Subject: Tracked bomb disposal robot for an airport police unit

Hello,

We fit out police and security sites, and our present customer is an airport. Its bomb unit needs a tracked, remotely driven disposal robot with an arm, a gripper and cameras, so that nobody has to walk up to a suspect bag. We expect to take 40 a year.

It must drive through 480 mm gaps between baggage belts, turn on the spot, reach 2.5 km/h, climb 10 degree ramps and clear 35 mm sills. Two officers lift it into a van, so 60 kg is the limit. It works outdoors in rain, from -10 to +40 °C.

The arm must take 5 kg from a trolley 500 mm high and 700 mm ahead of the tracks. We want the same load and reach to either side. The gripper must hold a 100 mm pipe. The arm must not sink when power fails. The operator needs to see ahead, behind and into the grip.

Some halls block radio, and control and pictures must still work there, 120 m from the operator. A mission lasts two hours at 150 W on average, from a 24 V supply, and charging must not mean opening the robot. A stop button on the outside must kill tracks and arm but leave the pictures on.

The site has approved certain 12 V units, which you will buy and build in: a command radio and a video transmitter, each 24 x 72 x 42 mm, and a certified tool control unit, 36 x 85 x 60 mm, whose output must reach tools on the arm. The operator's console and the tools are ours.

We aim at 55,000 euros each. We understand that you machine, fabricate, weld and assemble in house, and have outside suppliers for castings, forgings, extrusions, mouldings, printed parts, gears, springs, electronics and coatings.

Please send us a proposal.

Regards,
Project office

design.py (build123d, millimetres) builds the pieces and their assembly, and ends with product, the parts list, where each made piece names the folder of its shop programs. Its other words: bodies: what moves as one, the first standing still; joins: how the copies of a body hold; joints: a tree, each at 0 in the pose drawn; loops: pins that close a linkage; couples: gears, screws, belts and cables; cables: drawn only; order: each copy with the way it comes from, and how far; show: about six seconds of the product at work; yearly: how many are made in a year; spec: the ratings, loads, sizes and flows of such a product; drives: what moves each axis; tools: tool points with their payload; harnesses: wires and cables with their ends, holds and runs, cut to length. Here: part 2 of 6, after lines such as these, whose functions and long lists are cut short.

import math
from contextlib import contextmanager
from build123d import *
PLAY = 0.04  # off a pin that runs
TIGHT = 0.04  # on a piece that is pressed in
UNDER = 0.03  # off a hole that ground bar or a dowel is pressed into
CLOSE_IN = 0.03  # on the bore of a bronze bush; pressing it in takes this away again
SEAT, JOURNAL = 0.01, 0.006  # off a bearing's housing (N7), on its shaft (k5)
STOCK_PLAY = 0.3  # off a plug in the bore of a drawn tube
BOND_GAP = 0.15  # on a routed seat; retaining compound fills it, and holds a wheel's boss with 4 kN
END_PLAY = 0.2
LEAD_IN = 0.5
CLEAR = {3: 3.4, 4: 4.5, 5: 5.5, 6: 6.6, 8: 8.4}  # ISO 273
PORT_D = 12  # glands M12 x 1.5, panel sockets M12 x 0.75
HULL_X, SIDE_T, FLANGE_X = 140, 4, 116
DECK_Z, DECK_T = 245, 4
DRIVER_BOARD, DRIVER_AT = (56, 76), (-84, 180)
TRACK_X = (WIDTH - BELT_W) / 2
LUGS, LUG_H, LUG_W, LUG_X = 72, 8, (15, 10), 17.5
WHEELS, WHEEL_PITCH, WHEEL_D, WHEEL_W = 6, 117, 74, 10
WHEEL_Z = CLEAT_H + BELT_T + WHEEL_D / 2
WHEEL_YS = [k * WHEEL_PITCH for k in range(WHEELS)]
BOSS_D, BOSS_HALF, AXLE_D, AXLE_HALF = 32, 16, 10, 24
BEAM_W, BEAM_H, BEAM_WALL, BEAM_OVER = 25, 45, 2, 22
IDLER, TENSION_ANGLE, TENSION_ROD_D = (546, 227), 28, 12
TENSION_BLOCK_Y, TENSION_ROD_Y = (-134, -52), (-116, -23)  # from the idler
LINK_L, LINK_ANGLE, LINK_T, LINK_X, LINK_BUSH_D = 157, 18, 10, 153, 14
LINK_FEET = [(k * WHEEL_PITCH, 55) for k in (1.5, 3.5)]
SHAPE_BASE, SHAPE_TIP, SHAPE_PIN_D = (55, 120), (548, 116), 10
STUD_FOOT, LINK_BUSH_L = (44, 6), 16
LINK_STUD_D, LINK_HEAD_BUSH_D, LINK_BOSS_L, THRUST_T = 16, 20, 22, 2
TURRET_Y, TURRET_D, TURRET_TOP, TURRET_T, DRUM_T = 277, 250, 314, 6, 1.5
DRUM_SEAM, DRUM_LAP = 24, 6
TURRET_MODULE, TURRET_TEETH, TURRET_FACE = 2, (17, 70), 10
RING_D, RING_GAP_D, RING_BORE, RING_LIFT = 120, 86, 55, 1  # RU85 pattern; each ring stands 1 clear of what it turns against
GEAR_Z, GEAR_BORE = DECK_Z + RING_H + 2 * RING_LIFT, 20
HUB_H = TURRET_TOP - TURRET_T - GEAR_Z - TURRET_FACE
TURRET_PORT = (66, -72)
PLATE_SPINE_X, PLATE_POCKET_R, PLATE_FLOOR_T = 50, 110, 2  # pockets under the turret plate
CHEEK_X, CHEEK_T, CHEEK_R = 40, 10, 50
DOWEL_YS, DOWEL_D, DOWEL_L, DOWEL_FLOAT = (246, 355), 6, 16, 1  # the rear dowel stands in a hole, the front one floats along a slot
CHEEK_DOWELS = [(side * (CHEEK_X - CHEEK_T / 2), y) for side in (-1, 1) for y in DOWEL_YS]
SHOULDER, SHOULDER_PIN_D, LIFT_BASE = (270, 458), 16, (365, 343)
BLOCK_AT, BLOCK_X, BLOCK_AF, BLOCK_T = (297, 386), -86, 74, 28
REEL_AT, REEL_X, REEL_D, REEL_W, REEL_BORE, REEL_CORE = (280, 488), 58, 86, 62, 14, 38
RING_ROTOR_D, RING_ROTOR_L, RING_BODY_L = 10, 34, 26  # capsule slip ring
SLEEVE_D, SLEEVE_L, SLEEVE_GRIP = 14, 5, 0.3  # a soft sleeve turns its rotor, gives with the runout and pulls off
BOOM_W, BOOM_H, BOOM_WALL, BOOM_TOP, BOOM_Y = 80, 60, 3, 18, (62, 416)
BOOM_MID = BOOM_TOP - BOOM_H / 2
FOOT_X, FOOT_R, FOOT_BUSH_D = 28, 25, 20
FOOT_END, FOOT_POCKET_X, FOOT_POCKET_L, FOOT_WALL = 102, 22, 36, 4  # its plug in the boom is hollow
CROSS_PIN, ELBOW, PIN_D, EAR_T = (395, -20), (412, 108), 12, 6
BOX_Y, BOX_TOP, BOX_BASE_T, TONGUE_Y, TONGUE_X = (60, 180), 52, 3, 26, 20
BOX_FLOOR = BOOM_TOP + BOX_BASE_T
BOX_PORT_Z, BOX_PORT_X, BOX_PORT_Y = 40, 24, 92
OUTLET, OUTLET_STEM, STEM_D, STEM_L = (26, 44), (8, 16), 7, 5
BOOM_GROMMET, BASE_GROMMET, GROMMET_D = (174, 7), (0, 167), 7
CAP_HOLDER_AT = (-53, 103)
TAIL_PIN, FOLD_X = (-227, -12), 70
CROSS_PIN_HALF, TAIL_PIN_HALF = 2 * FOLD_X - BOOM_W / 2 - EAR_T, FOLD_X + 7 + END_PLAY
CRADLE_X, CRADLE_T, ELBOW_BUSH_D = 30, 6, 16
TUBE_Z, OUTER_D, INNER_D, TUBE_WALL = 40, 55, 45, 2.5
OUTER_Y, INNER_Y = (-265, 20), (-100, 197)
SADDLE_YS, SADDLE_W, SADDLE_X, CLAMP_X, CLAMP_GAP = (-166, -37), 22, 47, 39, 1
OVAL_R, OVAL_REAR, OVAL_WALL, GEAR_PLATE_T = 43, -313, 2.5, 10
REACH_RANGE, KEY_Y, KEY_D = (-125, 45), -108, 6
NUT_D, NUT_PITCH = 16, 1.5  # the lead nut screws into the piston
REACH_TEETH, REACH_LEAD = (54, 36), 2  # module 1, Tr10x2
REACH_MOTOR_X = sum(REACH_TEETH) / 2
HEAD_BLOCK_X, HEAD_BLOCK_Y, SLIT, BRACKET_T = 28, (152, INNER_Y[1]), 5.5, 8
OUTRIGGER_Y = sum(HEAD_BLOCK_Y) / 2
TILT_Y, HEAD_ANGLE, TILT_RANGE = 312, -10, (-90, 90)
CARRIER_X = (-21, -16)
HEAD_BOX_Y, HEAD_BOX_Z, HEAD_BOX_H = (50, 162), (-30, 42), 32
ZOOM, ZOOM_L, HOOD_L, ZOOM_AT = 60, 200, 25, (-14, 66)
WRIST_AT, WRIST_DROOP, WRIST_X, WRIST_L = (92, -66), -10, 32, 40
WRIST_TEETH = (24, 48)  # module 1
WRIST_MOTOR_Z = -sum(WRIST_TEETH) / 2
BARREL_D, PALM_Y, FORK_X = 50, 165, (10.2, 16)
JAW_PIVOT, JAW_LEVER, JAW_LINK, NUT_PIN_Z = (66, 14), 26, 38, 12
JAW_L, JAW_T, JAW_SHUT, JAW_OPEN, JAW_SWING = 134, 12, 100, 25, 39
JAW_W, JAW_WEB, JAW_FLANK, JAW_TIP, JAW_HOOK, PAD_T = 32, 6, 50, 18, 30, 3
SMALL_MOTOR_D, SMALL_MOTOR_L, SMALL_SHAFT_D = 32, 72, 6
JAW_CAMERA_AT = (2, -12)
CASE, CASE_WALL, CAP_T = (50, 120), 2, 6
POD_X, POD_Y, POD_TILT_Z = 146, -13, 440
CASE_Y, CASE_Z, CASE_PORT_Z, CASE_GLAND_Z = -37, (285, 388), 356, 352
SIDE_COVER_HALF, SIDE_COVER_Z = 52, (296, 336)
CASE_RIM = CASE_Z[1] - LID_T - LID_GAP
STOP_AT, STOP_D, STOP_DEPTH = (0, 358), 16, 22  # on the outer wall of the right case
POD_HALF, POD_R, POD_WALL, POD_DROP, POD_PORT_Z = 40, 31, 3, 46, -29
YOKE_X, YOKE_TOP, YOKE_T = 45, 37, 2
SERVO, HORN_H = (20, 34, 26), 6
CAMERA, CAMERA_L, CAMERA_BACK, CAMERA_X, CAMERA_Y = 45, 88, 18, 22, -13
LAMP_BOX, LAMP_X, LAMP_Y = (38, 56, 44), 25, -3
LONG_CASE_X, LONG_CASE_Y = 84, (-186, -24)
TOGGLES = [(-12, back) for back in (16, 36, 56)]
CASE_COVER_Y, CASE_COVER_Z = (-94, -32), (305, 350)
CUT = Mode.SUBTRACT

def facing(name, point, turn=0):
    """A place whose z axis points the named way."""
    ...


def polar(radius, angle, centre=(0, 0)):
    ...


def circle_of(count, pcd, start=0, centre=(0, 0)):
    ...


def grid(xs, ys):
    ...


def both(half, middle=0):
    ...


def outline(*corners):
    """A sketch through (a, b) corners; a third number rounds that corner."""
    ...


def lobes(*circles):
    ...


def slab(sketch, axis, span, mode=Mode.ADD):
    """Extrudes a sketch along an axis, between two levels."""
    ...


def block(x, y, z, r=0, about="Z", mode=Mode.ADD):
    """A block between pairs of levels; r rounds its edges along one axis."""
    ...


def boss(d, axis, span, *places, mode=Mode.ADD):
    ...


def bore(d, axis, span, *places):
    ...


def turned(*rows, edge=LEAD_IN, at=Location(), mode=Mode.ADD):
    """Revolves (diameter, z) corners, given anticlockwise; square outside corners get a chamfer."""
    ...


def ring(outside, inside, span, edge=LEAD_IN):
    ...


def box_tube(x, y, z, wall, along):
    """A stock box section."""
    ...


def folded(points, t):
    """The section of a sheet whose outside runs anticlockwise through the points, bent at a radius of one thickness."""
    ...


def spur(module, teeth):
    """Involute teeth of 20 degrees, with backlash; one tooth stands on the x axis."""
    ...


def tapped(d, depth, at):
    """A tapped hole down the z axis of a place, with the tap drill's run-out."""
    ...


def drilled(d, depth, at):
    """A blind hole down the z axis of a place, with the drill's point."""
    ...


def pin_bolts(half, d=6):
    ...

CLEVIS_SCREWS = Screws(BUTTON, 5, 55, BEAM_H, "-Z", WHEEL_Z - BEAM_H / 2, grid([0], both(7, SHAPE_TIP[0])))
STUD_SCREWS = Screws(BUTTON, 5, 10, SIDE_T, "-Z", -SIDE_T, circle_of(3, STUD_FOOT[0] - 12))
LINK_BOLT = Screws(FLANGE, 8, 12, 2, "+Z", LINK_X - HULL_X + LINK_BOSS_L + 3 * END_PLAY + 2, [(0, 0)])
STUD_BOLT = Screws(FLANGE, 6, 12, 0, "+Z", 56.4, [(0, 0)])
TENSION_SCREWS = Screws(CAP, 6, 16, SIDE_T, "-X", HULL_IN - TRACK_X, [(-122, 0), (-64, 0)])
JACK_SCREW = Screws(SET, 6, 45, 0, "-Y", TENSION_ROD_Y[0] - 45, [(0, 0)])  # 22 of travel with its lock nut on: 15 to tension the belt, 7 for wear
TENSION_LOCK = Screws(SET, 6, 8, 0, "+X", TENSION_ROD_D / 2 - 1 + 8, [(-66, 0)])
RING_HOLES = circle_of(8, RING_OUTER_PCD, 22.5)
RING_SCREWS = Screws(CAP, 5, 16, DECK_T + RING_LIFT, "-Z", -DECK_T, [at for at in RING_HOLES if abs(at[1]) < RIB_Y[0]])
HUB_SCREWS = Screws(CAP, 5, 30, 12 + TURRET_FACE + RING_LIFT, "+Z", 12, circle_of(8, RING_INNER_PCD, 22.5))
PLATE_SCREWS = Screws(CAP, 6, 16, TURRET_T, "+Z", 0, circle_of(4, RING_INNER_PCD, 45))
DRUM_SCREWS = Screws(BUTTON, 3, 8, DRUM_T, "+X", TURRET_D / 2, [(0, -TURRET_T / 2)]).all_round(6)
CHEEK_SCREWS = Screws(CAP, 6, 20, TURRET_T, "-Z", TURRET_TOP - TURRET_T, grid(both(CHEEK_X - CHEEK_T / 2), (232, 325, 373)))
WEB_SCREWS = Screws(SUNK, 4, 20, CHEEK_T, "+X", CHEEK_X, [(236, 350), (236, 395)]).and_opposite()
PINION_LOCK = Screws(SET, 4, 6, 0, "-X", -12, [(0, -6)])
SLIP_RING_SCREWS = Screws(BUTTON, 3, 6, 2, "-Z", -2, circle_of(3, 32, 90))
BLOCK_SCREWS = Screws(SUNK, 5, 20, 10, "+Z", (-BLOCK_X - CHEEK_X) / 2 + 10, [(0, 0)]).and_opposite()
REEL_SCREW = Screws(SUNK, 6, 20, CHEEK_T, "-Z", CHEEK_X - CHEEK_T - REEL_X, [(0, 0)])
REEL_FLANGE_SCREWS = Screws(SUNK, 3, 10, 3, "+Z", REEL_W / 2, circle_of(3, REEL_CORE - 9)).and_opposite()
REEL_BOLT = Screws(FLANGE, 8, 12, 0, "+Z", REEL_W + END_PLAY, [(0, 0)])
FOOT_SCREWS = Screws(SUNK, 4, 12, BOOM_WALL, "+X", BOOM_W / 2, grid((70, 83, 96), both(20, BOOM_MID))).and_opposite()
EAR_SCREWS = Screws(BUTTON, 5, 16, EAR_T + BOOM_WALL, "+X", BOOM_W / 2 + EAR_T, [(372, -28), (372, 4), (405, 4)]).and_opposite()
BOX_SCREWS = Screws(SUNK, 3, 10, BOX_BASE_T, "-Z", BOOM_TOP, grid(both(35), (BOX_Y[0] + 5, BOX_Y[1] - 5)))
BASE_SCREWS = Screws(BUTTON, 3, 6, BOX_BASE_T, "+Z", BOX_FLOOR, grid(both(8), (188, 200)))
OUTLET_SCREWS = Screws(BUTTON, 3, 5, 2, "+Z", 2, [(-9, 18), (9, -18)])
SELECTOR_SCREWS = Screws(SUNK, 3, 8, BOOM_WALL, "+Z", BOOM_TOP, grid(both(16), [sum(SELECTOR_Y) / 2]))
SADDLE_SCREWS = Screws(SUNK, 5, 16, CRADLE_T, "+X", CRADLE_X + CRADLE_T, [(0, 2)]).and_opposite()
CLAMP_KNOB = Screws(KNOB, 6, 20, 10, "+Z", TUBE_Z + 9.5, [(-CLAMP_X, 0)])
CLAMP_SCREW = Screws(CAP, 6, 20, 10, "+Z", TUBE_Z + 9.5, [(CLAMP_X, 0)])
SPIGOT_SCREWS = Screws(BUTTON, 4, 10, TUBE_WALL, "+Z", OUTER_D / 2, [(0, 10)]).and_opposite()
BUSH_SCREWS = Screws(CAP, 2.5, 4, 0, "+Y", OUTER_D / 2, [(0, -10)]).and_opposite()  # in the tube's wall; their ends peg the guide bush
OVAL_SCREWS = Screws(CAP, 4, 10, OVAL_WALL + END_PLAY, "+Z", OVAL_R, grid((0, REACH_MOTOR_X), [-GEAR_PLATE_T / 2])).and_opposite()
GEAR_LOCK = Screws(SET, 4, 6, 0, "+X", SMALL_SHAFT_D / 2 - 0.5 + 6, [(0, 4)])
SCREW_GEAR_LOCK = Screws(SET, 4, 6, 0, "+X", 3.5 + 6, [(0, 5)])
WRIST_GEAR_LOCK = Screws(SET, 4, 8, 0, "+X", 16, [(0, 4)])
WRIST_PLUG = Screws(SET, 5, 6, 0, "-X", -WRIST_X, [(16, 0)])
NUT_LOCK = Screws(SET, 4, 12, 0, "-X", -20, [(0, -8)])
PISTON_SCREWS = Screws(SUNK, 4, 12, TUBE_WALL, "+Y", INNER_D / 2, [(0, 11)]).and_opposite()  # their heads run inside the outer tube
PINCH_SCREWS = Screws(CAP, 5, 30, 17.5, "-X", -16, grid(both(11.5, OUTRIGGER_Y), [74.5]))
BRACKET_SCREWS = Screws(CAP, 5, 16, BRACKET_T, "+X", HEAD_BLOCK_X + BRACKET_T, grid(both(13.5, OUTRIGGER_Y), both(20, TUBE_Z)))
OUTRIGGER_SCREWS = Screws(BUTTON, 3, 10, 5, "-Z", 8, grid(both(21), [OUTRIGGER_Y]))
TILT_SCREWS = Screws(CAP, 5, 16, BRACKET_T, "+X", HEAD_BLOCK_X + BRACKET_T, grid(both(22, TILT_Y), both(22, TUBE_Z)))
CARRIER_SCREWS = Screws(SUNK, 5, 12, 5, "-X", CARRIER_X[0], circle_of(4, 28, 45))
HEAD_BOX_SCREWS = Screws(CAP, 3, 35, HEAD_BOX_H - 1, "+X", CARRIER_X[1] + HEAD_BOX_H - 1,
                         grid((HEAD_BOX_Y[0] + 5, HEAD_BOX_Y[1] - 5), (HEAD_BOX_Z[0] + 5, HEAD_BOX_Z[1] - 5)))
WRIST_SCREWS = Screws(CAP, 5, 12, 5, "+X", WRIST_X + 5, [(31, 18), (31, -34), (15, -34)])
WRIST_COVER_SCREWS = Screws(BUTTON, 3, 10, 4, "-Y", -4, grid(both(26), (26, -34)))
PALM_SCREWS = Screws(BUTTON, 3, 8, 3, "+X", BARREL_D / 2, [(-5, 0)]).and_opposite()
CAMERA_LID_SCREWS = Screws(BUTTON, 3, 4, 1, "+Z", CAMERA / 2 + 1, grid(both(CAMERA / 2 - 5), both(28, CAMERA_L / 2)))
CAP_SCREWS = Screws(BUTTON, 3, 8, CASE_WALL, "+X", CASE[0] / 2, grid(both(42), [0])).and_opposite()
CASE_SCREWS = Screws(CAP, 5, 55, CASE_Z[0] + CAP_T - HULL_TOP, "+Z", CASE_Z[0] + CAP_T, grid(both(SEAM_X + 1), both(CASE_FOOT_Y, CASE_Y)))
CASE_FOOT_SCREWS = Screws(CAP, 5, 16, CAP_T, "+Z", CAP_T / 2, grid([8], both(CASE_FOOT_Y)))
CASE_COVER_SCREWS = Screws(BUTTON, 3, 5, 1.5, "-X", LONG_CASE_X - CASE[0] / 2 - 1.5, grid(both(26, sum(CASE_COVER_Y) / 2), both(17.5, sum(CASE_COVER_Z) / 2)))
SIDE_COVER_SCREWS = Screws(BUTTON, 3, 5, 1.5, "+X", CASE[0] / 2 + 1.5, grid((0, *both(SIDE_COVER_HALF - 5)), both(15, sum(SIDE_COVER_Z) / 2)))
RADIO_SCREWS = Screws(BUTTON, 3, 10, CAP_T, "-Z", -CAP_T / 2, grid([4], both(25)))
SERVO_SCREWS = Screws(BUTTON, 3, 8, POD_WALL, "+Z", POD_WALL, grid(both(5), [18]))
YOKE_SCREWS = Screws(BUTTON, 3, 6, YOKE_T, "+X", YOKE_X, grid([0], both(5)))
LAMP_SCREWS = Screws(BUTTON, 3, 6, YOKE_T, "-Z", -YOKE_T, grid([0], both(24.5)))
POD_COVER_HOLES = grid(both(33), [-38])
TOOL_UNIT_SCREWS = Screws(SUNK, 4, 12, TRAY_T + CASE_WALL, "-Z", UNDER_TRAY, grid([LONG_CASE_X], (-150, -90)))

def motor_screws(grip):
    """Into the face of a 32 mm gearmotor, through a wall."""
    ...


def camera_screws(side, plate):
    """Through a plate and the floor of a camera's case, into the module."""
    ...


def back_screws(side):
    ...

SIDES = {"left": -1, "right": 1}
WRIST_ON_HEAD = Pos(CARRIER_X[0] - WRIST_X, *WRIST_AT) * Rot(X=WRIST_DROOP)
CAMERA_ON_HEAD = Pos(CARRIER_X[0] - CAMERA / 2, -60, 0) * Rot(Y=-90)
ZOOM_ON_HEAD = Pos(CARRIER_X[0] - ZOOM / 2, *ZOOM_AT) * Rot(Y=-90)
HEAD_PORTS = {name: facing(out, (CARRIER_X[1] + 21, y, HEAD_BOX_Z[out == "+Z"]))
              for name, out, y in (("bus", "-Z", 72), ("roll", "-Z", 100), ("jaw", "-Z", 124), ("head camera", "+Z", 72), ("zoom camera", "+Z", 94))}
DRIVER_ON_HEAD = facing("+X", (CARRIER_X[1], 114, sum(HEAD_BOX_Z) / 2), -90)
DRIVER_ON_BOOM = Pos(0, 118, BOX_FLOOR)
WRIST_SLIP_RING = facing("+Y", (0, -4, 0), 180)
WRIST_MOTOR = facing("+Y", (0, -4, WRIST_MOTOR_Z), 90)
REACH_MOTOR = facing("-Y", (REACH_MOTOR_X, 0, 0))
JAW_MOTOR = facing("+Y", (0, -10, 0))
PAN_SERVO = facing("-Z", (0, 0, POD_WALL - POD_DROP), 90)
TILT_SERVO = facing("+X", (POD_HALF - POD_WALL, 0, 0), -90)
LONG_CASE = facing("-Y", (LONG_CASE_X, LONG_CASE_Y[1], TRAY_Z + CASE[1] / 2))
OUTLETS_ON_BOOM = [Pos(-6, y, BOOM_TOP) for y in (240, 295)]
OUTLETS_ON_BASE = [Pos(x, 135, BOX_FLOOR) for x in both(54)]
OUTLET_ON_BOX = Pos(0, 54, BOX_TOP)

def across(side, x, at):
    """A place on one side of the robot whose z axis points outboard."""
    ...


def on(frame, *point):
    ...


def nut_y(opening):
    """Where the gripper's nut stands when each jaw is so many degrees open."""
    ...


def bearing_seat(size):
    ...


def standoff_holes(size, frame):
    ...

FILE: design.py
def make_wheel_boss():
    seat, width = bearing_seat("6000")
    end, land, outside, mouth = BOSS_HALF, BOSS_HALF - width, BOSS_D + TIGHT, seat + 2 * LEAD_IN
    with BuildPart() as housing:
        turned((mouth, -end), (outside - 2 * LEAD_IN, -end), (outside, LEAD_IN - end), (outside, BEAM_W / 2), (38, BEAM_W / 2), (38, end),
               (mouth, end), (seat, end - LEAD_IN), (seat, land), (22, land), (22, -land), (seat, -land), (seat, LEAD_IN - end), edge=0)
    return housing.part


def make_wheel_beam():
    wide = both(BEAM_W / 2)
    with BuildPart() as beam:
        box_tube(wide, (-BEAM_OVER, WHEEL_YS[-1] + BEAM_OVER), both(BEAM_H / 2, WHEEL_Z), BEAM_WALL, "Y")
        slab(lobes(*[(y, WHEEL_Z, WHEEL_D / 2 - LUG_H - 4) for y in (WHEEL_YS[0], WHEEL_YS[-1])]), "X", wide, Mode.INTERSECT)  # the lugs pass the ends by 4
        bore(BOSS_D + BOND_GAP, "X", wide, *grid(WHEEL_YS, [WHEEL_Z]))
        bore(16, "X", wide, *LINK_FEET)
        CLEVIS_SCREWS.clear()
    return beam.part


def make_beam_insert():
    half = BEAM_W / 2
    with BuildPart() as insert:
        turned((0, -half), (16 + TIGHT, -half), (16 + TIGHT, half), (19, half), (19, half + 2), (0, half + 2))
        tapped(8, 16, facing("-Z", (0, 0, -half)))
    return insert.part


def make_beam_packer():  # the clevis's screws clamp through it
    with BuildPart() as packer:
        block(both(BEAM_W / 2 - BEAM_WALL - STOCK_PLAY), both(13, SHAPE_TIP[0]), both(BEAM_H / 2 - BEAM_WALL - STOCK_PLAY / 2, WHEEL_Z), 2)
        CLEVIS_SCREWS.clear()
    return packer.part


def make_beam_clevis():
    y, z = SHAPE_TIP
    foot = WHEEL_Z + BEAM_H / 2
    with BuildPart() as clevis:
        slab(outline((y - 13, foot), (y + 13, foot), (y + 13, z + 11, 10), (y - 13, z + 11, 10)), "X", both(BEAM_W / 2))
        block(both(7.5), both(15, y), (z - 15, z + 15), mode=CUT)
        bore(SHAPE_PIN_D, "X", both(BEAM_W / 2), SHAPE_TIP)
        CLEVIS_SCREWS.tap()
    return clevis.part


def pivot_pin(d, half, bolt=6):
    """A plain pin with a flange bolt in each end."""
    with BuildPart() as pin:
        ring(d - PLAY, 0, both(half))
        pin_bolts(half, bolt).tap()
    return pin.part


def make_clevis_pin():
    with BuildPart() as pin:
        ring(SHAPE_PIN_D + TIGHT, 0, both(BEAM_W / 2))
    return pin.part


def hull_stud(d, shoulder, bolt):
    """An overhung pin; its foot spreads the moment over the hull's side."""
    (foot, thick), pin, end = STUD_FOOT, d - PLAY, bolt.level - bolt.grip
    with BuildPart() as stud:
        turned((0, 0), (foot, 0), (foot, thick), (d + 8, thick), (d + 8, shoulder), (pin, shoulder), (pin, end), (0, end))
        bore(STUD_SCREWS.d, "Z", (0, thick), *STUD_SCREWS.points)
        bolt.tap()
    return stud.part


def make_actuator_stud():
    return hull_stud(SHAPE_PIN_D, TRACK_X - HULL_X - 16 - END_PLAY, STUD_BOLT)


def make_link_stud():
    return hull_stud(LINK_STUD_D, LINK_X - HULL_X - THRUST_T - END_PLAY, LINK_BOLT)


def make_swing_link():
    """The long boss at its head takes the track's side load."""
    with BuildPart() as link:
        slab(lobes((0, 0, 16), (0, -LINK_L, 12)), "X", (0, LINK_T))
        boss(30, "X", (LINK_T, LINK_BOSS_L))
        bore(LINK_HEAD_BUSH_D, "X", (0, LINK_BOSS_L))
        bore(LINK_BUSH_D, "X", (0, LINK_T), (0, -LINK_L))
    return link.part


def plain_bush(outside, inside, length):
    with BuildPart() as bush:
        ring(outside, inside, (0, length))
    return bush.part


def flanged_bush(outside, inside, length, flange, flange_t):
    inside += CLOSE_IN
    with BuildPart() as bush:
        turned((inside, -length), (outside + TIGHT, -length), (outside + TIGHT, 0), (flange, 0), (flange, flange_t), (inside, flange_t))
    return bush.part


def make_link_bush():
    return plain_bush(LINK_BUSH_D + TIGHT, SHAPE_PIN_D + CLOSE_IN, LINK_BUSH_L - 2 * END_PLAY)


def make_link_head_bush():
    return flanged_bush(LINK_HEAD_BUSH_D, LINK_STUD_D, LINK_BOSS_L + 2 * END_PLAY, 26, THRUST_T)


def make_tension_block():
    rear, front = TENSION_BLOCK_Y
    with BuildPart() as guide:
        block((HULL_X - TRACK_X, 14), TENSION_BLOCK_Y, both(11), 4, "X")
        drilled(TENSION_ROD_D + 0.1, front - TENSION_ROD_Y[0] + 2, facing("+Y", (0, front, 0)))
        bore(22, "Z", both(11), (-24, (rear + front) / 2))  # lightening
        TENSION_SCREWS.tap()
        bore(JACK_SCREW.d, "Y", (rear, TENSION_ROD_Y[0]))
        bore(TENSION_LOCK.d, "X", (0, 14), *TENSION_LOCK.points)
    return guide.part


def make_tension_rod():
    with BuildPart() as rod:
        ring(TENSION_ROD_D, 0, (0, TENSION_ROD_Y[1] - TENSION_ROD_Y[0]))
        block((TENSION_ROD_D / 2 - 1, TENSION_ROD_D), both(6), (36, 76), mode=CUT)  # the set screw on this flat keeps the idler upright
    return rod.part


def make_idler_eye():
    with BuildPart() as eye:
        slab(outline((-42, -11, 2), (-12, -21, 20), (21, -21, 20), (21, 21, 20), (-12, 21, 20), (-42, 11, 2)), "X", both(BEAM_W / 2))
        bore(BOSS_D + BOND_GAP, "X", both(BEAM_W / 2))
        drilled(TENSION_ROD_D - UNDER, 20, facing("-Y", (0, -42, 0)))
    return eye.part


# ======================================================================== turret
def make_turret_gear():
    with BuildPart() as gear:
        slab(spur(TURRET_MODULE, TURRET_TEETH[1]), "Z", (-TURRET_FACE, 0))
        bore(GEAR_BORE, "Z", (-TURRET_FACE, 0))
        bore(25, "Z", (-TURRET_FACE, 0), *circle_of(8, 102))  # lightening
        HUB_SCREWS.clear()
    return gear.part


def make_gear_pilot():
    """Centres the gear on the inner ring, and lifts it clear of the outer one."""
    with BuildPart() as pilot:
        turned((SLEEVE_D, -3), (RING_BORE - PLAY, -3), (RING_BORE - PLAY, 0), (RING_GAP_D - 8, 0), (RING_GAP_D - 8, RING_LIFT),
               (GEAR_BORE - PLAY, RING_LIFT), (GEAR_BORE - PLAY, TURRET_FACE), (SLEEVE_D, TURRET_FACE))
        bore(CLEAR[HUB_SCREWS.d], "Z", (0, RING_LIFT), *HUB_SCREWS.points)
    return pilot.part


def make_ring_seat():  # lifts the inner ring clear of the deck
    with BuildPart() as seat:
        ring(RING_D, RING_GAP_D + 6, (0, RING_LIFT), edge=0)
        bore(CLEAR[RING_SCREWS.d], "Z", (0, RING_LIFT), *RING_HOLES)
    return seat.part


def make_turret_pinion():
    length = (-12, TURRET_FACE + 1)
    with BuildPart() as pinion:
        slab(spur(TURRET_MODULE, TURRET_TEETH[0]), "Z", (-1, length[1]))
        boss(26, "Z", (length[0], 0))
        bore(12, "Z", length)
        block((0, 7.8), both(2), length, mode=CUT)  # DIN 6885 keyway, 4 wide
        bore(PINION_LOCK.d, "X", (-13, 0), *PINION_LOCK.points)
    return pinion.part


def make_turret_hub():
    with BuildPart() as hub:
        ring(80, 44, (0, HUB_H))
        HUB_SCREWS.clear()
        bore(9.5, "Z", (HUB_SCREWS.level, HUB_H), *HUB_SCREWS.points)
        PLATE_SCREWS.tap(Pos(Z=HUB_H + TURRET_T))
        bore(11, "X", (0, 40), (0, 20))  # way for the boom's wires
    return hub.part


def dowel_slots():
    """The two ends of each front dowel's slot in the turret plate."""
    return [grid([x], both(DOWEL_FLOAT, y - TURRET_Y)) for x, y in CHEEK_DOWELS if y == DOWEL_YS[1]]


def make_turret_plate():
    """A hole and a slot place each cheek, whatever the scatter of its dowels' distance. The spine between hub and cheeks keeps the full thickness."""
    thick, hollow = (-TURRET_T, 0), (-TURRET_T, -PLATE_FLOOR_T)
    with BuildSketch() as pockets:
        Circle(PLATE_POCKET_R)
        Rectangle(2 * PLATE_SPINE_X, TURRET_D, mode=CUT)
        with Locations((TURRET_PORT[0], TURRET_PORT[1] + PORT_D)):  # land for the socket's thread
            Rectangle(2 * TURRET_PORT[0], PLATE_POCKET_R, align=(Align.CENTER, Align.MAX), mode=CUT)
        fillet([corner for corner in pockets.vertices() if abs(corner.Y) > 1], 9)
    with BuildPart() as plate:
        boss(TURRET_D - 2 * DRUM_T - 0.5, "Z", thick)
        slab(pockets.sketch, "Z", hollow, CUT)
        bore(PORT_D, "Z", thick, TURRET_PORT)
        bore(DOWEL_D + UNDER, "Z", thick, *[(x, y - TURRET_Y) for x, y in CHEEK_DOWELS if y == DOWEL_YS[0]])
        for ends in dowel_slots():
            slab(lobes(*[(*end, (DOWEL_D + PLAY) / 2) for end in ends]), "Z", thick, CUT)
        PLATE_SCREWS.clear()
        CHEEK_SCREWS.clear(Pos(0, -TURRET_Y, -TURRET_TOP))
        DRUM_SCREWS.tap()
    return plate.part


def make_turret_drum():
    with BuildPart() as drum:
        ring(TURRET_D, TURRET_D - 2 * DRUM_T, (-DRUM_SEAM, 2), edge=0)
        DRUM_SCREWS.clear()
    return drum.part


def make_turret_skirt():
    """Laps over the drum's foot and closes the gap to the deck."""
    with BuildPart() as skirt:
        ring(TURRET_D + 2 * DRUM_T, TURRET_D, (DECK_Z + 4 - TURRET_TOP, DRUM_LAP - DRUM_SEAM), edge=0)
    return skirt.part


def cheek(side):
    """Its foot and both pin bores are cut in one set-up, and two dowels place it: the pins then pass both cheeks."""
    (y, z), (nose_y, nose_z) = SHOULDER, LIFT_BASE
    thick = (side * (CHEEK_X - CHEEK_T), side * CHEEK_X)
    with BuildPart() as plate:
        slab(outline((y - CHEEK_R, TURRET_TOP), (nose_y + 20, TURRET_TOP), (nose_y + 20, nose_z + 18, 18), (y + CHEEK_R, nose_z + 26, 15),
                     (y + CHEEK_R, z), (y - CHEEK_R, z)), "X", thick)
        boss(2 * CHEEK_R, "X", thick, SHOULDER)
        bore(SHOULDER_PIN_D, "X", thick, SHOULDER)
        bore(PIN_D, "X", thick, LIFT_BASE)
        pocket = [(246, 340), (312, 340), (312, 372), (282, 372), (282, 400), (312, 400), (312, 438), (246, 438)]
        slab(outline(*[(*at, 7) for at in pocket]), "X", (thick[0], side * (CHEEK_X - 4)), CUT)
        for at in CHEEK_DOWELS:
            drilled(DOWEL_D - UNDER, DOWEL_L - TURRET_T + 2, facing("-Z", (*at, TURRET_TOP)))
        CHEEK_SCREWS.tap()
        WEB_SCREWS.clear()
        REEL_SCREW.clear(across(1, REEL_X, REEL_AT))
        BLOCK_SCREWS.clear(across(-1, (CHEEK_X - BLOCK_X) / 2, BLOCK_AT))
    return plate.part


def make_left_cheek():
    return cheek(-1)


def make_right_cheek():
    return cheek(1)


def make_cheek_web():
    with BuildPart() as web:
        block(both(CHEEK_X - CHEEK_T), both(4, WEB_SCREWS.points[0][0]), (TURRET_TOP + 22, 408))
        WEB_SCREWS.tap()
    return web.part


def make_faceted_block():
    with BuildPart() as octagon:
        slab(outline(*[(*at, 2) for at in circle_of(8, BLOCK_AF / math.cos(math.pi / 8), 22.5)]), "Z", (0, BLOCK_T))
        bore(14, "Z", (10, BLOCK_T))
        BLOCK_SCREWS.clear(Pos(Z=10 - BLOCK_SCREWS.level))
    return octagon.part


def make_block_shaft():
    half = BLOCK_SCREWS.level - BLOCK_SCREWS.grip
    with BuildPart() as shaft:
        turned((0, -half), (16, -half), (16, -2), (10, -2), (10, half), (0, half))
        BLOCK_SCREWS.tap()
    return shaft.part


def make_reel_spindle():
    foot = CHEEK_X - REEL_X
    with BuildPart() as spindle:
        turned((0, foot), (18, foot), (18, -2), (REEL_BORE - 0.1, -2), (REEL_BORE - 0.1, REEL_BOLT.level), (0, REEL_BOLT.level))
        REEL_SCREW.tap()
        REEL_BOLT.tap()
    return spindle.part


def make_reel_core():
    with BuildPart() as core:
        turned((REEL_BORE, 0), (19, 0), (19, 3), (REEL_CORE, 3), (REEL_CORE, REEL_W - 3), (19, REEL_W - 3), (19, REEL_W), (REEL_BORE, REEL_W))
        REEL_FLANGE_SCREWS.tap(Pos(Z=REEL_W / 2))
    return core.part


def make_reel_flange():
    with BuildPart() as flange:
        ring(REEL_D, 19.5, (REEL_W / 2 - 3, REEL_W / 2), edge=0)
        REEL_FLANGE_SCREWS.clear()
    return flange.part


def make_reel_washer():  # its drag keeps the line from running off
    with BuildPart() as washer:
        ring(22, REEL_BORE, (-2, 1), edge=0)
    return washer.part


# ======================================================================== lower boom
def outlet_seat(frame):
    OUTLET_SCREWS.tap(frame)
    x, y, z = on(frame, *OUTLET_STEM, 0)
    bore(STEM_D + 0.5, "Z", (z - 3, z), (x, y))


def make_lower_boom():
    wide, bottom = both(BOOM_W / 2), BOOM_TOP - BOOM_H
    with BuildPart() as boom:
        box_tube(wide, BOOM_Y, (bottom, BOOM_TOP), BOOM_WALL, "Y")
        block(both(28), (104, BOOM_Y[1] + 20), (bottom, bottom + BOOM_WALL), 8, mode=CUT)  # the lift actuator enters here
        bore(PIN_D, "X", wide, CROSS_PIN)
        FOOT_SCREWS.clear()
        EAR_SCREWS.clear()
        BASE_SCREWS.tap()
        SELECTOR_SCREWS.clear()
        bore(2 * GROMMET_D, "Z", (BOOM_MID, BOOM_TOP), BASE_GROMMET)
        bore(GROMMET_D, "X", wide, BOOM_GROMMET)
        for at in OUTLETS_ON_BOOM:
            outlet_seat(at)
    return boom.part


def make_boom_foot():
    low, high = both(BOOM_H / 2 - BOOM_WALL - STOCK_PLAY / 2, BOOM_MID)
    plug = both(BOOM_W / 2 - BOOM_WALL - STOCK_PLAY / 2)
    with BuildPart() as foot:
        slab(lobes((0, 0, FOOT_R), (BOOM_Y[0], low + 2, 2), (BOOM_Y[0], high - 2, 2)), "X", both(FOOT_X))
        block(plug, (BOOM_Y[0] - 2, FOOT_END), (low, high), 2, "X")
        block(both(FOOT_POCKET_X), (FOOT_END - FOOT_POCKET_L, FOOT_END), (low + FOOT_WALL, high - FOOT_WALL), 7, "Y", CUT)
        slab(outline((24, -14, 9), (92, -24, 9), (92, 1, 9), (24, 12, 9)), "X", plug, CUT)  # lightening
        bore(FOOT_BUSH_D, "X", plug)
        FOOT_SCREWS.tap()
    return foot.part


def make_shoulder_bush():
    return flanged_bush(FOOT_BUSH_D, SHOULDER_PIN_D, 16, 28, CHEEK_X - CHEEK_T - FOOT_X - END_PLAY)


def make_shoulder_pin():
    return pivot_pin(SHOULDER_PIN_D, CHEEK_X, 8)


def make_lift_pin():
    return pivot_pin(PIN_D, CHEEK_X)


def make_cross_pin():
    return pivot_pin(PIN_D, CROSS_PIN_HALF)


def make_elbow_pin():
    return pivot_pin(PIN_D, BOOM_W / 2 + EAR_T, 8)


def make_tail_pin():
    return pivot_pin(PIN_D, TAIL_PIN_HALF, 8)


def make_tail_sleeve():
    return plain_bush(22, PIN_D, FOLD_X - 7 - END_PLAY - CRADLE_X - CRADLE_T)


def make_tail_spacer():
    return plain_bush(22, PIN_D, 2 * CRADLE_X)


def make_elbow_ear():
    thick = (BOOM_W / 2, BOOM_W / 2 + EAR_T)
    with BuildPart() as ear:
        slab(lobes((371, -31, 10), (408, -31, 10), (*ELBOW, 15), (371, 10, 10)), "X", thick)
        bore(PIN_D, "X", thick, CROSS_PIN, ELBOW)
        EAR_SCREWS.clear()
    return ear.part


def make_junction_base():
    half = [(40, BOX_Y[0], 3), (52, 88, 3), (69, 96, 3), (69, 162, 3), (40, BOX_Y[1] + 2, 3), (16, BOX_Y[1] + 2, 3), (16, 208, 3)]
    with BuildPart() as base:
        slab(outline(*half, *[(-x, y, r) for x, y, r in half[::-1]]), "Z", (BOOM_TOP, BOX_FLOOR))
        BOX_SCREWS.clear()
        BASE_SCREWS.clear()
        standoff_holes(DRIVER_BOARD, DRIVER_ON_BOOM)
        bore(GROMMET_D, "Z", (BOOM_TOP, BOX_FLOOR), BASE_GROMMET)
        bore(4, "Z", (BOOM_TOP, BOX_FLOOR), CAP_HOLDER_AT)  # M4
        for at in OUTLETS_ON_BASE:
            outlet_seat(at)
    return base.part


def make_junction_box():
    wall = 3
    with BuildPart() as box:
        block(both(BOOM_W / 2), BOX_Y, (BOX_FLOOR, BOX_TOP), 3)
        half = [(TONGUE_X, TONGUE_Y, 3), (TONGUE_X, BOX_Y[0], 7), (TONGUE_X + 10, BOX_Y[0], 0), (TONGUE_X + 10, BOX_Y[0] + wall, 0)]
        slab(outline(*half, *[(-x, y, r) for x, y, r in half[::-1]]), "Z", (FOOT_R + 3, BOX_TOP))
        block(both(BOOM_W / 2 - wall), (BOX_Y[0] + wall, BOX_Y[1] - wall), (BOX_FLOOR, BOX_TOP - wall), 15, mode=CUT)
        bore(PORT_D, "Y", (TONGUE_Y, BOX_Y[0] + wall), (0, BOX_PORT_Z))
        bore(PORT_D, "Y", (BOX_Y[1] - 15, BOX_Y[1]), *grid(both(BOX_PORT_X), [BOX_PORT_Z]))
        bore(PORT_D, "X", (0, BOOM_W / 2), (BOX_PORT_Y, BOX_PORT_Z))
        BOX_SCREWS.tap()
        outlet_seat(OUTLET_ON_BOX)
    return box.part

# ======================================================================== upper boom
def cradle_plate(side):
    thick = (side * CRADLE_X, side * (CRADLE_X + CRADLE_T))
    with BuildPart() as plate:
        slab(outline((14, -14, 13), (14, 14, 13), (-256, 14, 4), (-246, -27, 12), (-205, -27, 20), (-160, -10, 30), (-30, -10, 30), (-16, -14, 10)), "X", thick)
        bore(ELBOW_BUSH_D, "X", thick)
        bore(PIN_D, "X", thick, TAIL_PIN)
        for y in SADDLE_YS:
            SADDLE_SCREWS.clear(Pos(Y=y))
    return plate.part


def make_left_cradle_plate():
    return cradle_plate(-1)


def make_right_cradle_plate():
    return cradle_plate(1)


def make_elbow_bush():
    return flanged_bush(ELBOW_BUSH_D, PIN_D, CRADLE_T, 22, BOOM_W / 2 - CRADLE_X - CRADLE_T - END_PLAY)


def tube_seat(play):
    """Any play lies under the tube, since the head's weight lifts its tail."""
    bore(OUTER_D + play, "Y", both(SADDLE_W / 2), (0, TUBE_Z - play / 2))


def tube_saddle(play):
    half = [(CRADLE_X, -6, 2), (CRADLE_X, 17, 4), (SADDLE_X, 23, 2), (SADDLE_X, TUBE_Z - CLAMP_GAP / 2, 0)]
    with BuildPart() as saddle:
        slab(outline(*half, *[(-x, z, r) for x, z, r in half[::-1]]), "Y", both(SADDLE_W / 2))
        tube_seat(play)
        for screws in (SADDLE_SCREWS, CLAMP_KNOB, CLAMP_SCREW):
            screws.tap()
    return saddle.part


def tube_cap(play, gap):
    half = [(SADDLE_X, gap - CLAMP_GAP / 2, 0), (SADDLE_X, 9.5, 2), (31, 9.5, 4), (22, 33, 22)]
    with BuildPart() as cap:
        slab(Pos(0, TUBE_Z) * outline(*half, *[(-x, z, r) for x, z, r in half[::-1]]), "Y", both(SADDLE_W / 2))
        tube_seat(play)
        CLAMP_KNOB.clear()
        CLAMP_SCREW.clear()
    return cap.part


def make_saddle():
    return tube_saddle(play=0)


def make_saddle_cap():
    return tube_cap(play=0, gap=CLAMP_GAP)


def make_rear_saddle():
    return tube_saddle(play=STOCK_PLAY)


def make_rear_saddle_cap():  # it seats on its saddle, and holds the tube without squeezing the key's slot
    return tube_cap(play=STOCK_PLAY, gap=0)


def make_outer_tube():
    length = OUTER_Y[1] - OUTER_Y[0]
    with BuildPart() as tube:
        boss(OUTER_D, "Y", (0, length))
        bore(OUTER_D - 2 * TUBE_WALL, "Y", (0, length))
        slot = [(0, KEY_Y + travel - OUTER_Y[0], KEY_D / 2 + 0.05) for travel in REACH_RANGE]
        slab(lobes(*slot), "Z", (-OUTER_D, 0), CUT)  # the key pin runs here; the rear saddle and two covers shut it
        SPIGOT_SCREWS.clear()
        BUSH_SCREWS.tap(facing("+Y", (0, length, 0)))
    return tube.part


def slot_cover(span):
    with BuildPart() as cover:
        boss(OUTER_D + 3, "Y", span, (0, TUBE_Z))
        bore(OUTER_D + 0.1, "Y", span, (0, TUBE_Z))
        block(both(9), span, (0, TUBE_Z), mode=Mode.INTERSECT)
    return cover.part


def make_rear_slot_cover():
    return slot_cover((KEY_Y + REACH_RANGE[0] - 10, SADDLE_YS[0] - SADDLE_W / 2 - END_PLAY))


def make_front_slot_cover():
    return slot_cover((SADDLE_YS[0] + SADDLE_W / 2 + END_PLAY, KEY_Y + REACH_RANGE[1] + 10))


def make_inner_tube():
    with BuildPart() as tube:
        ring(INNER_D, INNER_D - 2 * TUBE_WALL, (0, INNER_Y[1] - INNER_Y[0]), edge=0)
        PISTON_SCREWS.clear()
    return tube.part


def make_guide_bush():
    inside, outside = INNER_D + STOCK_PLAY + 0.1, OUTER_D - 2 * TUBE_WALL + 0.1  # the press closes the bore by 0.1
    with BuildPart() as bush:
        turned((inside, -16), (outside, -16), (outside, 0), (58, 0), (58, 5), (inside, 5))
        bore(BUSH_SCREWS.d + 0.1, "Y", both(OUTER_D / 2), *BUSH_SCREWS.points)
    return bush.part


def make_guide_piston():
    land, plug = OUTER_D - 2 * TUBE_WALL - STOCK_PLAY, INNER_D - 2 * TUBE_WALL - STOCK_PLAY
    with BuildPart() as piston:
        turned((NUT_D - NUT_PITCH, -16), (land, -16), (land, 0), (plug, 0), (plug, 36), (NUT_D - NUT_PITCH, 36))
        bore(NUT_D, "Z", (-16, 6))
        bore(KEY_D, "Y", (11, land / 2), (0, KEY_Y - INNER_Y[0]))
        bore(NUT_LOCK.d, "X", (-land / 2, 0), *NUT_LOCK.points)
        PISTON_SCREWS.tap()
    return piston.part


def oval(radius):
    return lobes((0, 0, radius), (REACH_MOTOR_X, 0, radius))


def make_gear_plate():
    seat, width = bearing_seat("608")
    spigot = 20
    with BuildPart() as plate:
        slab(oval(OVAL_R - OVAL_WALL - END_PLAY), "Y", (-GEAR_PLATE_T, 0))
        boss(OUTER_D - 2 * TUBE_WALL - STOCK_PLAY, "Y", (0, spigot))
        bore(18, "Y", (-GEAR_PLATE_T, spigot))
        bore(seat, "Y", (-GEAR_PLATE_T, width - GEAR_PLATE_T))
        bore(seat, "Y", (spigot - width, spigot))
        bore(16.5, "Y", (-GEAR_PLATE_T, 0), (REACH_MOTOR_X, 0))
        motor_screws(GEAR_PLATE_T).clear(REACH_MOTOR)
        SPIGOT_SCREWS.tap()
        OVAL_SCREWS.tap()
    return plate.part


def make_gear_cover():
    rear = OVAL_REAR - OUTER_Y[0]
    with BuildPart() as cover:
        slab(oval(OVAL_R), "Y", (rear, 2))
        fillet(cover.edges().group_by(Axis.Y)[0], 2)
        slab(oval(OVAL_R - OVAL_WALL), "Y", (rear + OVAL_WALL, 2), CUT)
        slab(oval(OVAL_R + 1) - oval(OVAL_R - 0.5), "Y", both(0.4, rear + 4), CUT)  # seam of the end plate
        OVAL_SCREWS.clear()
    return cover.part


def small_gear(teeth, shaft, hub, lock, nose=0):
    """Module 1, 8 wide, on a hub with a set screw; a nose bears on a bearing's inner ring."""
    with BuildPart() as gear:
        slab(spur(1, teeth), "Z", (9, 17))
        boss(hub, "Z", (1, 9))
        if nose:
            boss(nose, "Z", (0, 1))
        bore(shaft, "Z", (0, 17))
        bore(lock.d, "X", (0, hub / 2), *lock.points)
    return gear.part


def make_reach_motor_gear():
    return small_gear(REACH_TEETH[0], SMALL_SHAFT_D, 18, GEAR_LOCK)


def make_reach_screw_gear():
    return small_gear(REACH_TEETH[1], 8, 20, SCREW_GEAR_LOCK, nose=12)


# ======================================================================== head
def make_head_block():
    half = [(HEAD_BLOCK_X, 13, 3), (HEAD_BLOCK_X, 65, 2), (16, 65, 4.5), (16, 81, 2)]
    with BuildPart() as clamp:
        slab(outline(*half, *[(-x, z, r) for x, z, r in half[::-1]]), "Y", HEAD_BLOCK_Y)
        bore(INNER_D, "Y", HEAD_BLOCK_Y, (0, TUBE_Z))
        block(both(SLIT / 2), HEAD_BLOCK_Y, (TUBE_Z, 90), mode=CUT)
        PINCH_SCREWS.clear(Pos(X=-1))
        bore(PINCH_SCREWS.d, "X", (0, 16), *PINCH_SCREWS.points)
        BRACKET_SCREWS.tap()
        OUTRIGGER_SCREWS.tap()
    return clamp.part


def make_lead_outrigger():
    with BuildPart() as strip:
        block((-80, HEAD_BLOCK_X - 1), both(8, OUTRIGGER_Y), (OUTRIGGER_SCREWS.level, 13), 4)
        OUTRIGGER_SCREWS.clear()
    return strip.part


def make_tilt_bracket():
    thick = (HEAD_BLOCK_X, HEAD_BLOCK_X + BRACKET_T)
    with BuildPart() as bracket:
        block(thick, (HEAD_BLOCK_Y[0], TILT_Y + 31), both(31, TUBE_Z), 9, "X")
        slab(lobes((214, TUBE_Z, 15), (266, TUBE_Z, 15)), "X", thick, CUT)
        bore(36, "X", thick, (TILT_Y, TUBE_Z))
        BRACKET_SCREWS.clear()
        TILT_SCREWS.clear()
    return bracket.part


def make_tool_carrier():
    with BuildPart() as carrier:
        slab(outline((-60, -20, 6), (30, -28, 20), (88, -116, 8), (128, -120, 8), (136, -40, 10), (HEAD_BOX_Y[1], HEAD_BOX_Z[0] - 2, 4),
                     (HEAD_BOX_Y[1], HEAD_BOX_Z[1] + 2, 4), (30, 78, 10), (-16, 78, 8), (-26, 24, 15), (-60, 20, 6)), "X", CARRIER_X)
        for window in (((18, 30), (42, 30), (42, 62), (18, 66)), ((56, -40), (104, -40), (98, -84), (86, -84))):
            slab(outline(*[(*at, 5) for at in window]), "X", CARRIER_X, CUT)
        CARRIER_SCREWS.clear()
        WRIST_SCREWS.clear(WRIST_ON_HEAD)
        camera_screws(CAMERA, 5).clear(CAMERA_ON_HEAD)
        camera_screws(ZOOM, 5).clear(ZOOM_ON_HEAD)
        HEAD_BOX_SCREWS.tap()
        standoff_holes(DRIVER_BOARD, DRIVER_ON_HEAD)
    return carrier.part


def make_head_box():  # bedded on the carrier with sealant
    wall, x = 4, CARRIER_X[1]
    with BuildPart() as box:
        block((x, x + HEAD_BOX_H), HEAD_BOX_Y, HEAD_BOX_Z, 4, "X")
        block((x, x + HEAD_BOX_H - 2), (HEAD_BOX_Y[0] + wall, HEAD_BOX_Y[1] - wall), (HEAD_BOX_Z[0] + wall, HEAD_BOX_Z[1] - wall), 13, "X", CUT)
        for port in HEAD_PORTS.values():
            bore(PORT_D, "Z", (port.position.Z, 0), (port.position.X, port.position.Y))
        bore(PORT_D, "Y", (HEAD_BOX_Y[1] - 2 * wall, HEAD_BOX_Y[1]), JAW_CAMERA_AT)
        HEAD_BOX_SCREWS.clear()
        bore(6.5, "X", (HEAD_BOX_SCREWS.level, x + HEAD_BOX_H), *HEAD_BOX_SCREWS.points)
    return box.part


def make_wrist_case():
    seat, width = bearing_seat("6805")
    with BuildPart() as case:
        slab(outline((WRIST_X, 32, 6), (-WRIST_X, 32, 6), (-WRIST_X, -42, 8), (-14, -56, 10), (14, -56, 10), (WRIST_X, -42, 8)), "Y", (0, WRIST_L))
        slab(lobes((0, 0, 27), (0, WRIST_MOTOR_Z, 15)), "Y", (0, 20), CUT)  # gear room
        bore(33, "Y", (0, WRIST_L))
        bore(seat, "Y", (20, 20 + width))
        bore(seat, "Y", (WRIST_L - width, WRIST_L))
        bore(WRIST_PLUG.d, "X", (-WRIST_X, 0), *WRIST_PLUG.points)  # way to the gear's set screw
        WRIST_SCREWS.tap()
        WRIST_COVER_SCREWS.tap()
    return case.part


def make_wrist_cover():
    with BuildPart() as cover:
        slab(outline((31, 32, 6), (-31, 32, 6), (-31, -42, 8), (-14, -56, 10), (14, -56, 10), (31, -42, 8)), "Y", (-4, 0))
        bore(RING_ROTOR_D + 4, "Y", (-4, 0))
        bore(16.5, "Y", (-4, 0), (0, WRIST_MOTOR_Z))
        WRIST_COVER_SCREWS.clear()
        motor_screws(4).clear(WRIST_MOTOR)
        SLIP_RING_SCREWS.tap(WRIST_SLIP_RING)
    return cover.part


def make_wrist_pinion():
    return small_gear(WRIST_TEETH[0], SMALL_SHAFT_D, 18, GEAR_LOCK)


def make_wrist_gear():
    return small_gear(WRIST_TEETH[1], 20, 33, WRIST_GEAR_LOCK, nose=28)


def make_wrist_spindle():
    with BuildPart() as spindle:
        turned((SLEEVE_D, 3), (20 - PLAY / 2, 3), (20 - PLAY / 2, 20.5), (25 + JOURNAL, 20.5), (25 + JOURNAL, WRIST_L),
               (28, WRIST_L), (28, WRIST_L + 1), (BARREL_D, WRIST_L + 1), (BARREL_D, PALM_Y), (BARREL_D - 6, PALM_Y),
               (BARREL_D - 6, WRIST_L + 6), (SLEEVE_D, WRIST_L + 6))
        drilled(WRIST_GEAR_LOCK.d + 0.1, 2, facing("-X", (-10, 0, 16)))  # the gear's set screw enters here, and takes torque and pull
        PALM_SCREWS.clear(facing("+Y", (0, -PALM_Y, 0)).inverse())
    return spindle.part


def make_palm():
    y, z = JAW_PIVOT
    with BuildPart() as palm:
        boss(BARREL_D - 6 - PLAY, "Y", (-10, 0))
        boss(BARREL_D + 6, "Y", (0, 6))
        block(both(FORK_X[1]), (6, y + 9), both(22))
        block(both(FORK_X[0]), (6, y + 9), both(22), mode=CUT)
        bore(16.5, "Y", (-10, 6))
        bore(7, "X", both(FORK_X[1]), *grid([nut_y(JAW_OPEN)], both(NUT_PIN_Z)))  # the link pins are pressed in through these
        bore(6 - UNDER, "X", both(FORK_X[1]), *grid([y], both(z)))
        motor_screws(16).clear(JAW_MOTOR)
        PALM_SCREWS.tap()
    return palm.part


def jaw_face():
    """Heel, hollow, crest and tip of the face that carries the pads."""
    tip = (JAW_L, PAD_T - JAW_PIVOT[1])
    crest = polar(JAW_TIP, 180, tip)
    hollow = polar(JAW_FLANK, 180 - JAW_HOOK, crest)
    return polar(JAW_FLANK, 180 + JAW_HOOK, hollow), hollow, crest, tip


def make_jaw():
    """Drawn shut, about its pivot. The hook closes behind a pipe of up to 118; the tips meet on the tool's axis."""
    heel, hollow, crest, tip = jaw_face()
    face, lever = [(*heel, 0), (*hollow, 7), (*crest, 0), (*tip, 0)], polar(JAW_LEVER, JAW_SHUT)
    back = [(y, z + 4, r) for (y, z, _), r in zip(face, (0, 10, 12, 0))]
    with BuildPart() as jaw:
        slab(outline((-10, heel[1], 8), *face, (JAW_L, tip[1] + 9, 3), (hollow[0] + 2, hollow[1] + 15, 20), (lever[0] - 8, lever[1] + 8, 7)), "X", both(JAW_WEB / 2))
        slab(outline(*face, *back[::-1]), "X", both(JAW_W / 2))
        slab(lobes((0, 0, 9), (*lever, 6)), "X", both(JAW_T / 2))
        bore(9, "X", both(JAW_T / 2))
        bore(5.1, "X", both(JAW_T / 2), lever)
    return jaw.part


def jaw_pad(length):
    with BuildPart() as pad:
        block(both(JAW_W / 2), (0, length), (-PAD_T, 0), 1)
    return pad.part


def make_flank_pad():
    return jaw_pad(JAW_FLANK - 5)


def make_tip_pad():
    return jaw_pad(JAW_TIP)


def make_jaw_bush():
    return plain_bush(9 + TIGHT, 6.1, 2 * (FORK_X[0] - END_PLAY))


def make_jaw_link():
    with BuildPart() as link:
        slab(lobes((0, 0, 6), (JAW_LINK, 0, 6)), "X", both(1.5))
        bore(5 - UNDER, "X", both(1.5), (0, 0), (JAW_LINK, 0))
    return link.part


def make_jaw_nut():
    with BuildPart() as nut:
        block(both(JAW_T / 2), both(5), both(NUT_PIN_Z + 6), 3, "X")
        bore(8, "Y", both(5))  # M8
        bore(5.1, "X", both(JAW_T / 2), *grid([0], both(NUT_PIN_Z)))
    return nut.part


# ======================================================================== cameras and pods
def camera_case(side, length):
    with BuildPart() as case:
        box_tube(both(side / 2), (0, length), both(side / 2), CASE_WALL, "Y")
        camera_screws(side, 0).clear()
        back_screws(side).clear()
        if side == CAMERA:
            CAMERA_LID_SCREWS.tap()
    return case.part


def camera_back(side):
    """A cap with a raised rim; two tabs reach into the case."""
    inner = side / 2 - CASE_WALL - STOCK_PLAY / 2
    with BuildPart() as back:
        block(both(side / 2 - 1), (-CAMERA_BACK, 0), both(side / 2 - 1), 2, "Y")
        block(both(inner), (0, 8), both(inner - 4), 2, "Y")
        block(both(inner - 7), (0, 8), both(inner), mode=CUT)
        block(both(inner - 7), (7 - CAMERA_BACK, 0), both(inner - 3), 7, "Y", CUT)
        block(both(inner - 2), (-CAMERA_BACK, 2 - CAMERA_BACK), both(inner - 2), 3.5, "Y", CUT)
        bore(PORT_D, "Y", (-CAMERA_BACK, 0))
        bore(3, "X", both(inner), *back_screws(side).points)  # M3
    return back.part


def camera_bezel(side):
    with BuildPart() as bezel:
        block(both(side / 2 - CASE_WALL - STOCK_PLAY / 2), (0, 4), both(side / 2 - CASE_WALL - STOCK_PLAY / 2), 1, "Y")
        bore(side - 21.5, "Y", (0, 4))
    return bezel.part


def make_camera_case():
    return camera_case(CAMERA, CAMERA_L)


def make_camera_lid():
    with BuildPart() as lid:
        block(both(CAMERA / 2), (0, CAMERA_L), (CAMERA / 2, CAMERA_LID_SCREWS.level), 2)
        CAMERA_LID_SCREWS.clear()
    return lid.part


def make_camera_back():
    return camera_back(CAMERA)


def make_camera_bezel():
    return camera_bezel(CAMERA)


def make_zoom_case():
    return camera_case(ZOOM, ZOOM_L)


def make_zoom_back():
    return camera_back(ZOOM)


def make_zoom_bezel():
    return camera_bezel(ZOOM)


def make_camera_cap():
    with BuildPart() as cap:
        turned((0, 0), (34, 0), (34, 3), (22, 3), (20, 8), (0, 8))
    return cap.part


def make_lamp_box():
    wide, long, high = LAMP_BOX
    with BuildPart() as box:
        block(both(wide / 2), both(long / 2), (0, high), 2)
        block(both(wide / 2 - 2), both(long / 2 - 7), (0, high - 3), 7, mode=CUT)
        bore(PORT_D, "Y", both(long / 2), (0, 20))
        bore(PORT_D, "Z", (high - 3, high), (0, -14))
        LAMP_SCREWS.tap()
    return box.part


def make_pod():
    """About the tilt axis; the servos go in through the front."""
    def arch(r, drop):
        return outline((-r, -drop, 3), (r, -drop, 3), (r, r, r - 0.5), (-r, r, r - 0.5))

    with BuildPart() as pod:
        slab(arch(POD_R, POD_DROP), "X", both(POD_HALF))
        fillet(pod.edges().group_by(Axis.X)[0] + pod.edges().group_by(Axis.X)[-1], 2)
        slab(arch(POD_R - POD_WALL, POD_DROP - POD_WALL), "X", both(POD_HALF - POD_WALL), CUT)
        block(both(POD_HALF - POD_WALL), (15, POD_R), (POD_WALL - POD_DROP, 13), mode=CUT)
        for x, z in POD_COVER_HOLES:
            block(both(4, x), (14, POD_R - POD_WALL), both(5, z))
        bore(2.3, "Y", (17, POD_R), *POD_COVER_HOLES)
        bore(17, "Z", (-POD_DROP, POD_WALL - POD_DROP))
        bore(17, "X", (0, POD_HALF))
        boss(14, "X", (-POD_HALF, 10 - POD_HALF))
        bore(6, "X", (-POD_HALF, 0))
        bore(PORT_D + 0.3, "Y", (-POD_R, 0), (0, POD_PORT_Z))
        SERVO_SCREWS.clear(PAN_SERVO)
        SERVO_SCREWS.clear(TILT_SERVO)
    return pod.part


def make_pod_cover():
    thick = (POD_R - POD_WALL, POD_R)
    with BuildPart() as cover:
        block(both(POD_HALF - POD_WALL - 0.3), thick, (POD_WALL - POD_DROP + 0.3, 12.7), 1, "Y")
        bore(3.2, "Y", thick, *POD_COVER_HOLES)
    return cover.part


def make_pod_foot():
    """Its rim stands just under the pod, and takes a knock off the servo's shaft."""
    with BuildPart() as foot:
        turned((0, 0), (45, 0), (45, 1.5), (58, 1.5), (58, HORN_H - END_PLAY), (46, HORN_H - END_PLAY), (46, 3), (0, 3), edge=0.3)
        bore(CLEAR[3], "Z", (0, 3), *grid(both(5), [0]))
    return foot.part


def camera_on_yoke(side):
    return Pos(side * CAMERA_X, CAMERA_Y, YOKE_TOP + CAMERA / 2)


def lamp_on_yoke(side):
    return Pos(-side * LAMP_X, LAMP_Y, YOKE_TOP)


def make_pod_yoke():
    low = -28
    with BuildPart() as yoke:
        slab(folded([(YOKE_X, low), (YOKE_X, YOKE_TOP), (-YOKE_X, YOKE_TOP), (-YOKE_X, low)], YOKE_T), "Y", both(50))
        slab(outline((-32, YOKE_TOP), (-32, YOKE_TOP - 12), (-18, low, 10), (18, low, 10), (38, YOKE_TOP - 12), (38, YOKE_TOP)), "X", both(YOKE_X), Mode.INTERSECT)
        bore(8.1, "X", (-YOKE_X, 0))
        YOKE_SCREWS.clear()
        for side in SIDES.values():  # drilled for either hand
            camera_screws(CAMERA, YOKE_T).clear(camera_on_yoke(side))
            LAMP_SCREWS.clear(lamp_on_yoke(side))
    return yoke.part


def make_yoke_pin():
    neck = YOKE_X - POD_HALF + END_PLAY
    with BuildPart() as pin:
        turned((0, -10), (5.9, -10), (5.9, 0), (8, 0), (8, neck), (12, neck), (12, neck + 1.5), (0, neck + 1.5))
    return pin.part


# ======================================================================== rear deck
def electronics_case(length):
    box_tube(both(CASE[0] / 2), both(CASE[1] / 2), (0, length), CASE_WALL, "Z")
    for z in (CAP_T / 2 + 1, length - CAP_T / 2 - 1):
        CAP_SCREWS.clear(Pos(Z=z))


def side_case(side):
    low = CASE_Z[0] - 1
    with BuildPart() as case:
        electronics_case(CASE_RIM - low)
        bore(PORT_D, "Y", (-CASE[1], 0), (0, CASE_PORT_Z - low))
        bore(PORT_D + 0.2, "Y", (0, CASE[1]), (0, CASE_GLAND_Z - low))
        SIDE_COVER_SCREWS.tap(Pos(Z=-low) * Rot(Z=0 if side > 0 else 180))
        bore(22, "X", (0, side * CASE[0]), *grid(both(22), [sum(SIDE_COVER_Z) / 2 - low]))  # to the radio's channel switches
        if side > 0:
            bore(STOP_D + 0.5, "X", (0, CASE[0]), (STOP_AT[0], STOP_AT[1] - low))
    return case.part


def make_left_case():
    return side_case(-1)


def make_right_case():
    return side_case(1)


def make_side_cover():
    with BuildPart() as cover:
        block((CASE[0] / 2, SIDE_COVER_SCREWS.level), both(SIDE_COVER_HALF), SIDE_COVER_Z, 3, "X")
        SIDE_COVER_SCREWS.clear()
    return cover.part


def make_long_case():
    with BuildPart() as case:
        electronics_case(LONG_CASE_Y[1] - LONG_CASE_Y[0])
        bore(6.2, "Y", (0, CASE[1]), *TOGGLES)
        TOOL_UNIT_SCREWS.clear(LONG_CASE.inverse())
        CASE_COVER_SCREWS.tap(LONG_CASE.inverse())
        drilled(25, CASE_WALL, LONG_CASE.inverse() * facing("-X", (LONG_CASE_X - CASE[0] / 2, sum(CASE_COVER_Y) / 2, sum(CASE_COVER_Z) / 2)))
    return case.part


def make_case_cover():
    with BuildPart() as cover:
        block((CASE_COVER_SCREWS.level, LONG_CASE_X - CASE[0] / 2), CASE_COVER_Y, CASE_COVER_Z, 3, "X")
        CASE_COVER_SCREWS.clear()
    return cover.part


def case_cap(top=CAP_T / 2):  # floors, ends and covers are bedded on sealant that is not drawn
    block(*[both(size / 2 - CASE_WALL - STOCK_PLAY / 2) for size in CASE], (-CAP_T / 2, top), 1.5)
    CAP_SCREWS.tap()


def make_case_floor():
    with BuildPart() as cap:
        case_cap()
        CASE_SCREWS.clear(Pos(-POD_X, -CASE_Y, -CASE_Z[0] - CAP_T / 2))
        CASE_FOOT_SCREWS.clear()
        RADIO_SCREWS.clear()
    return cap.part
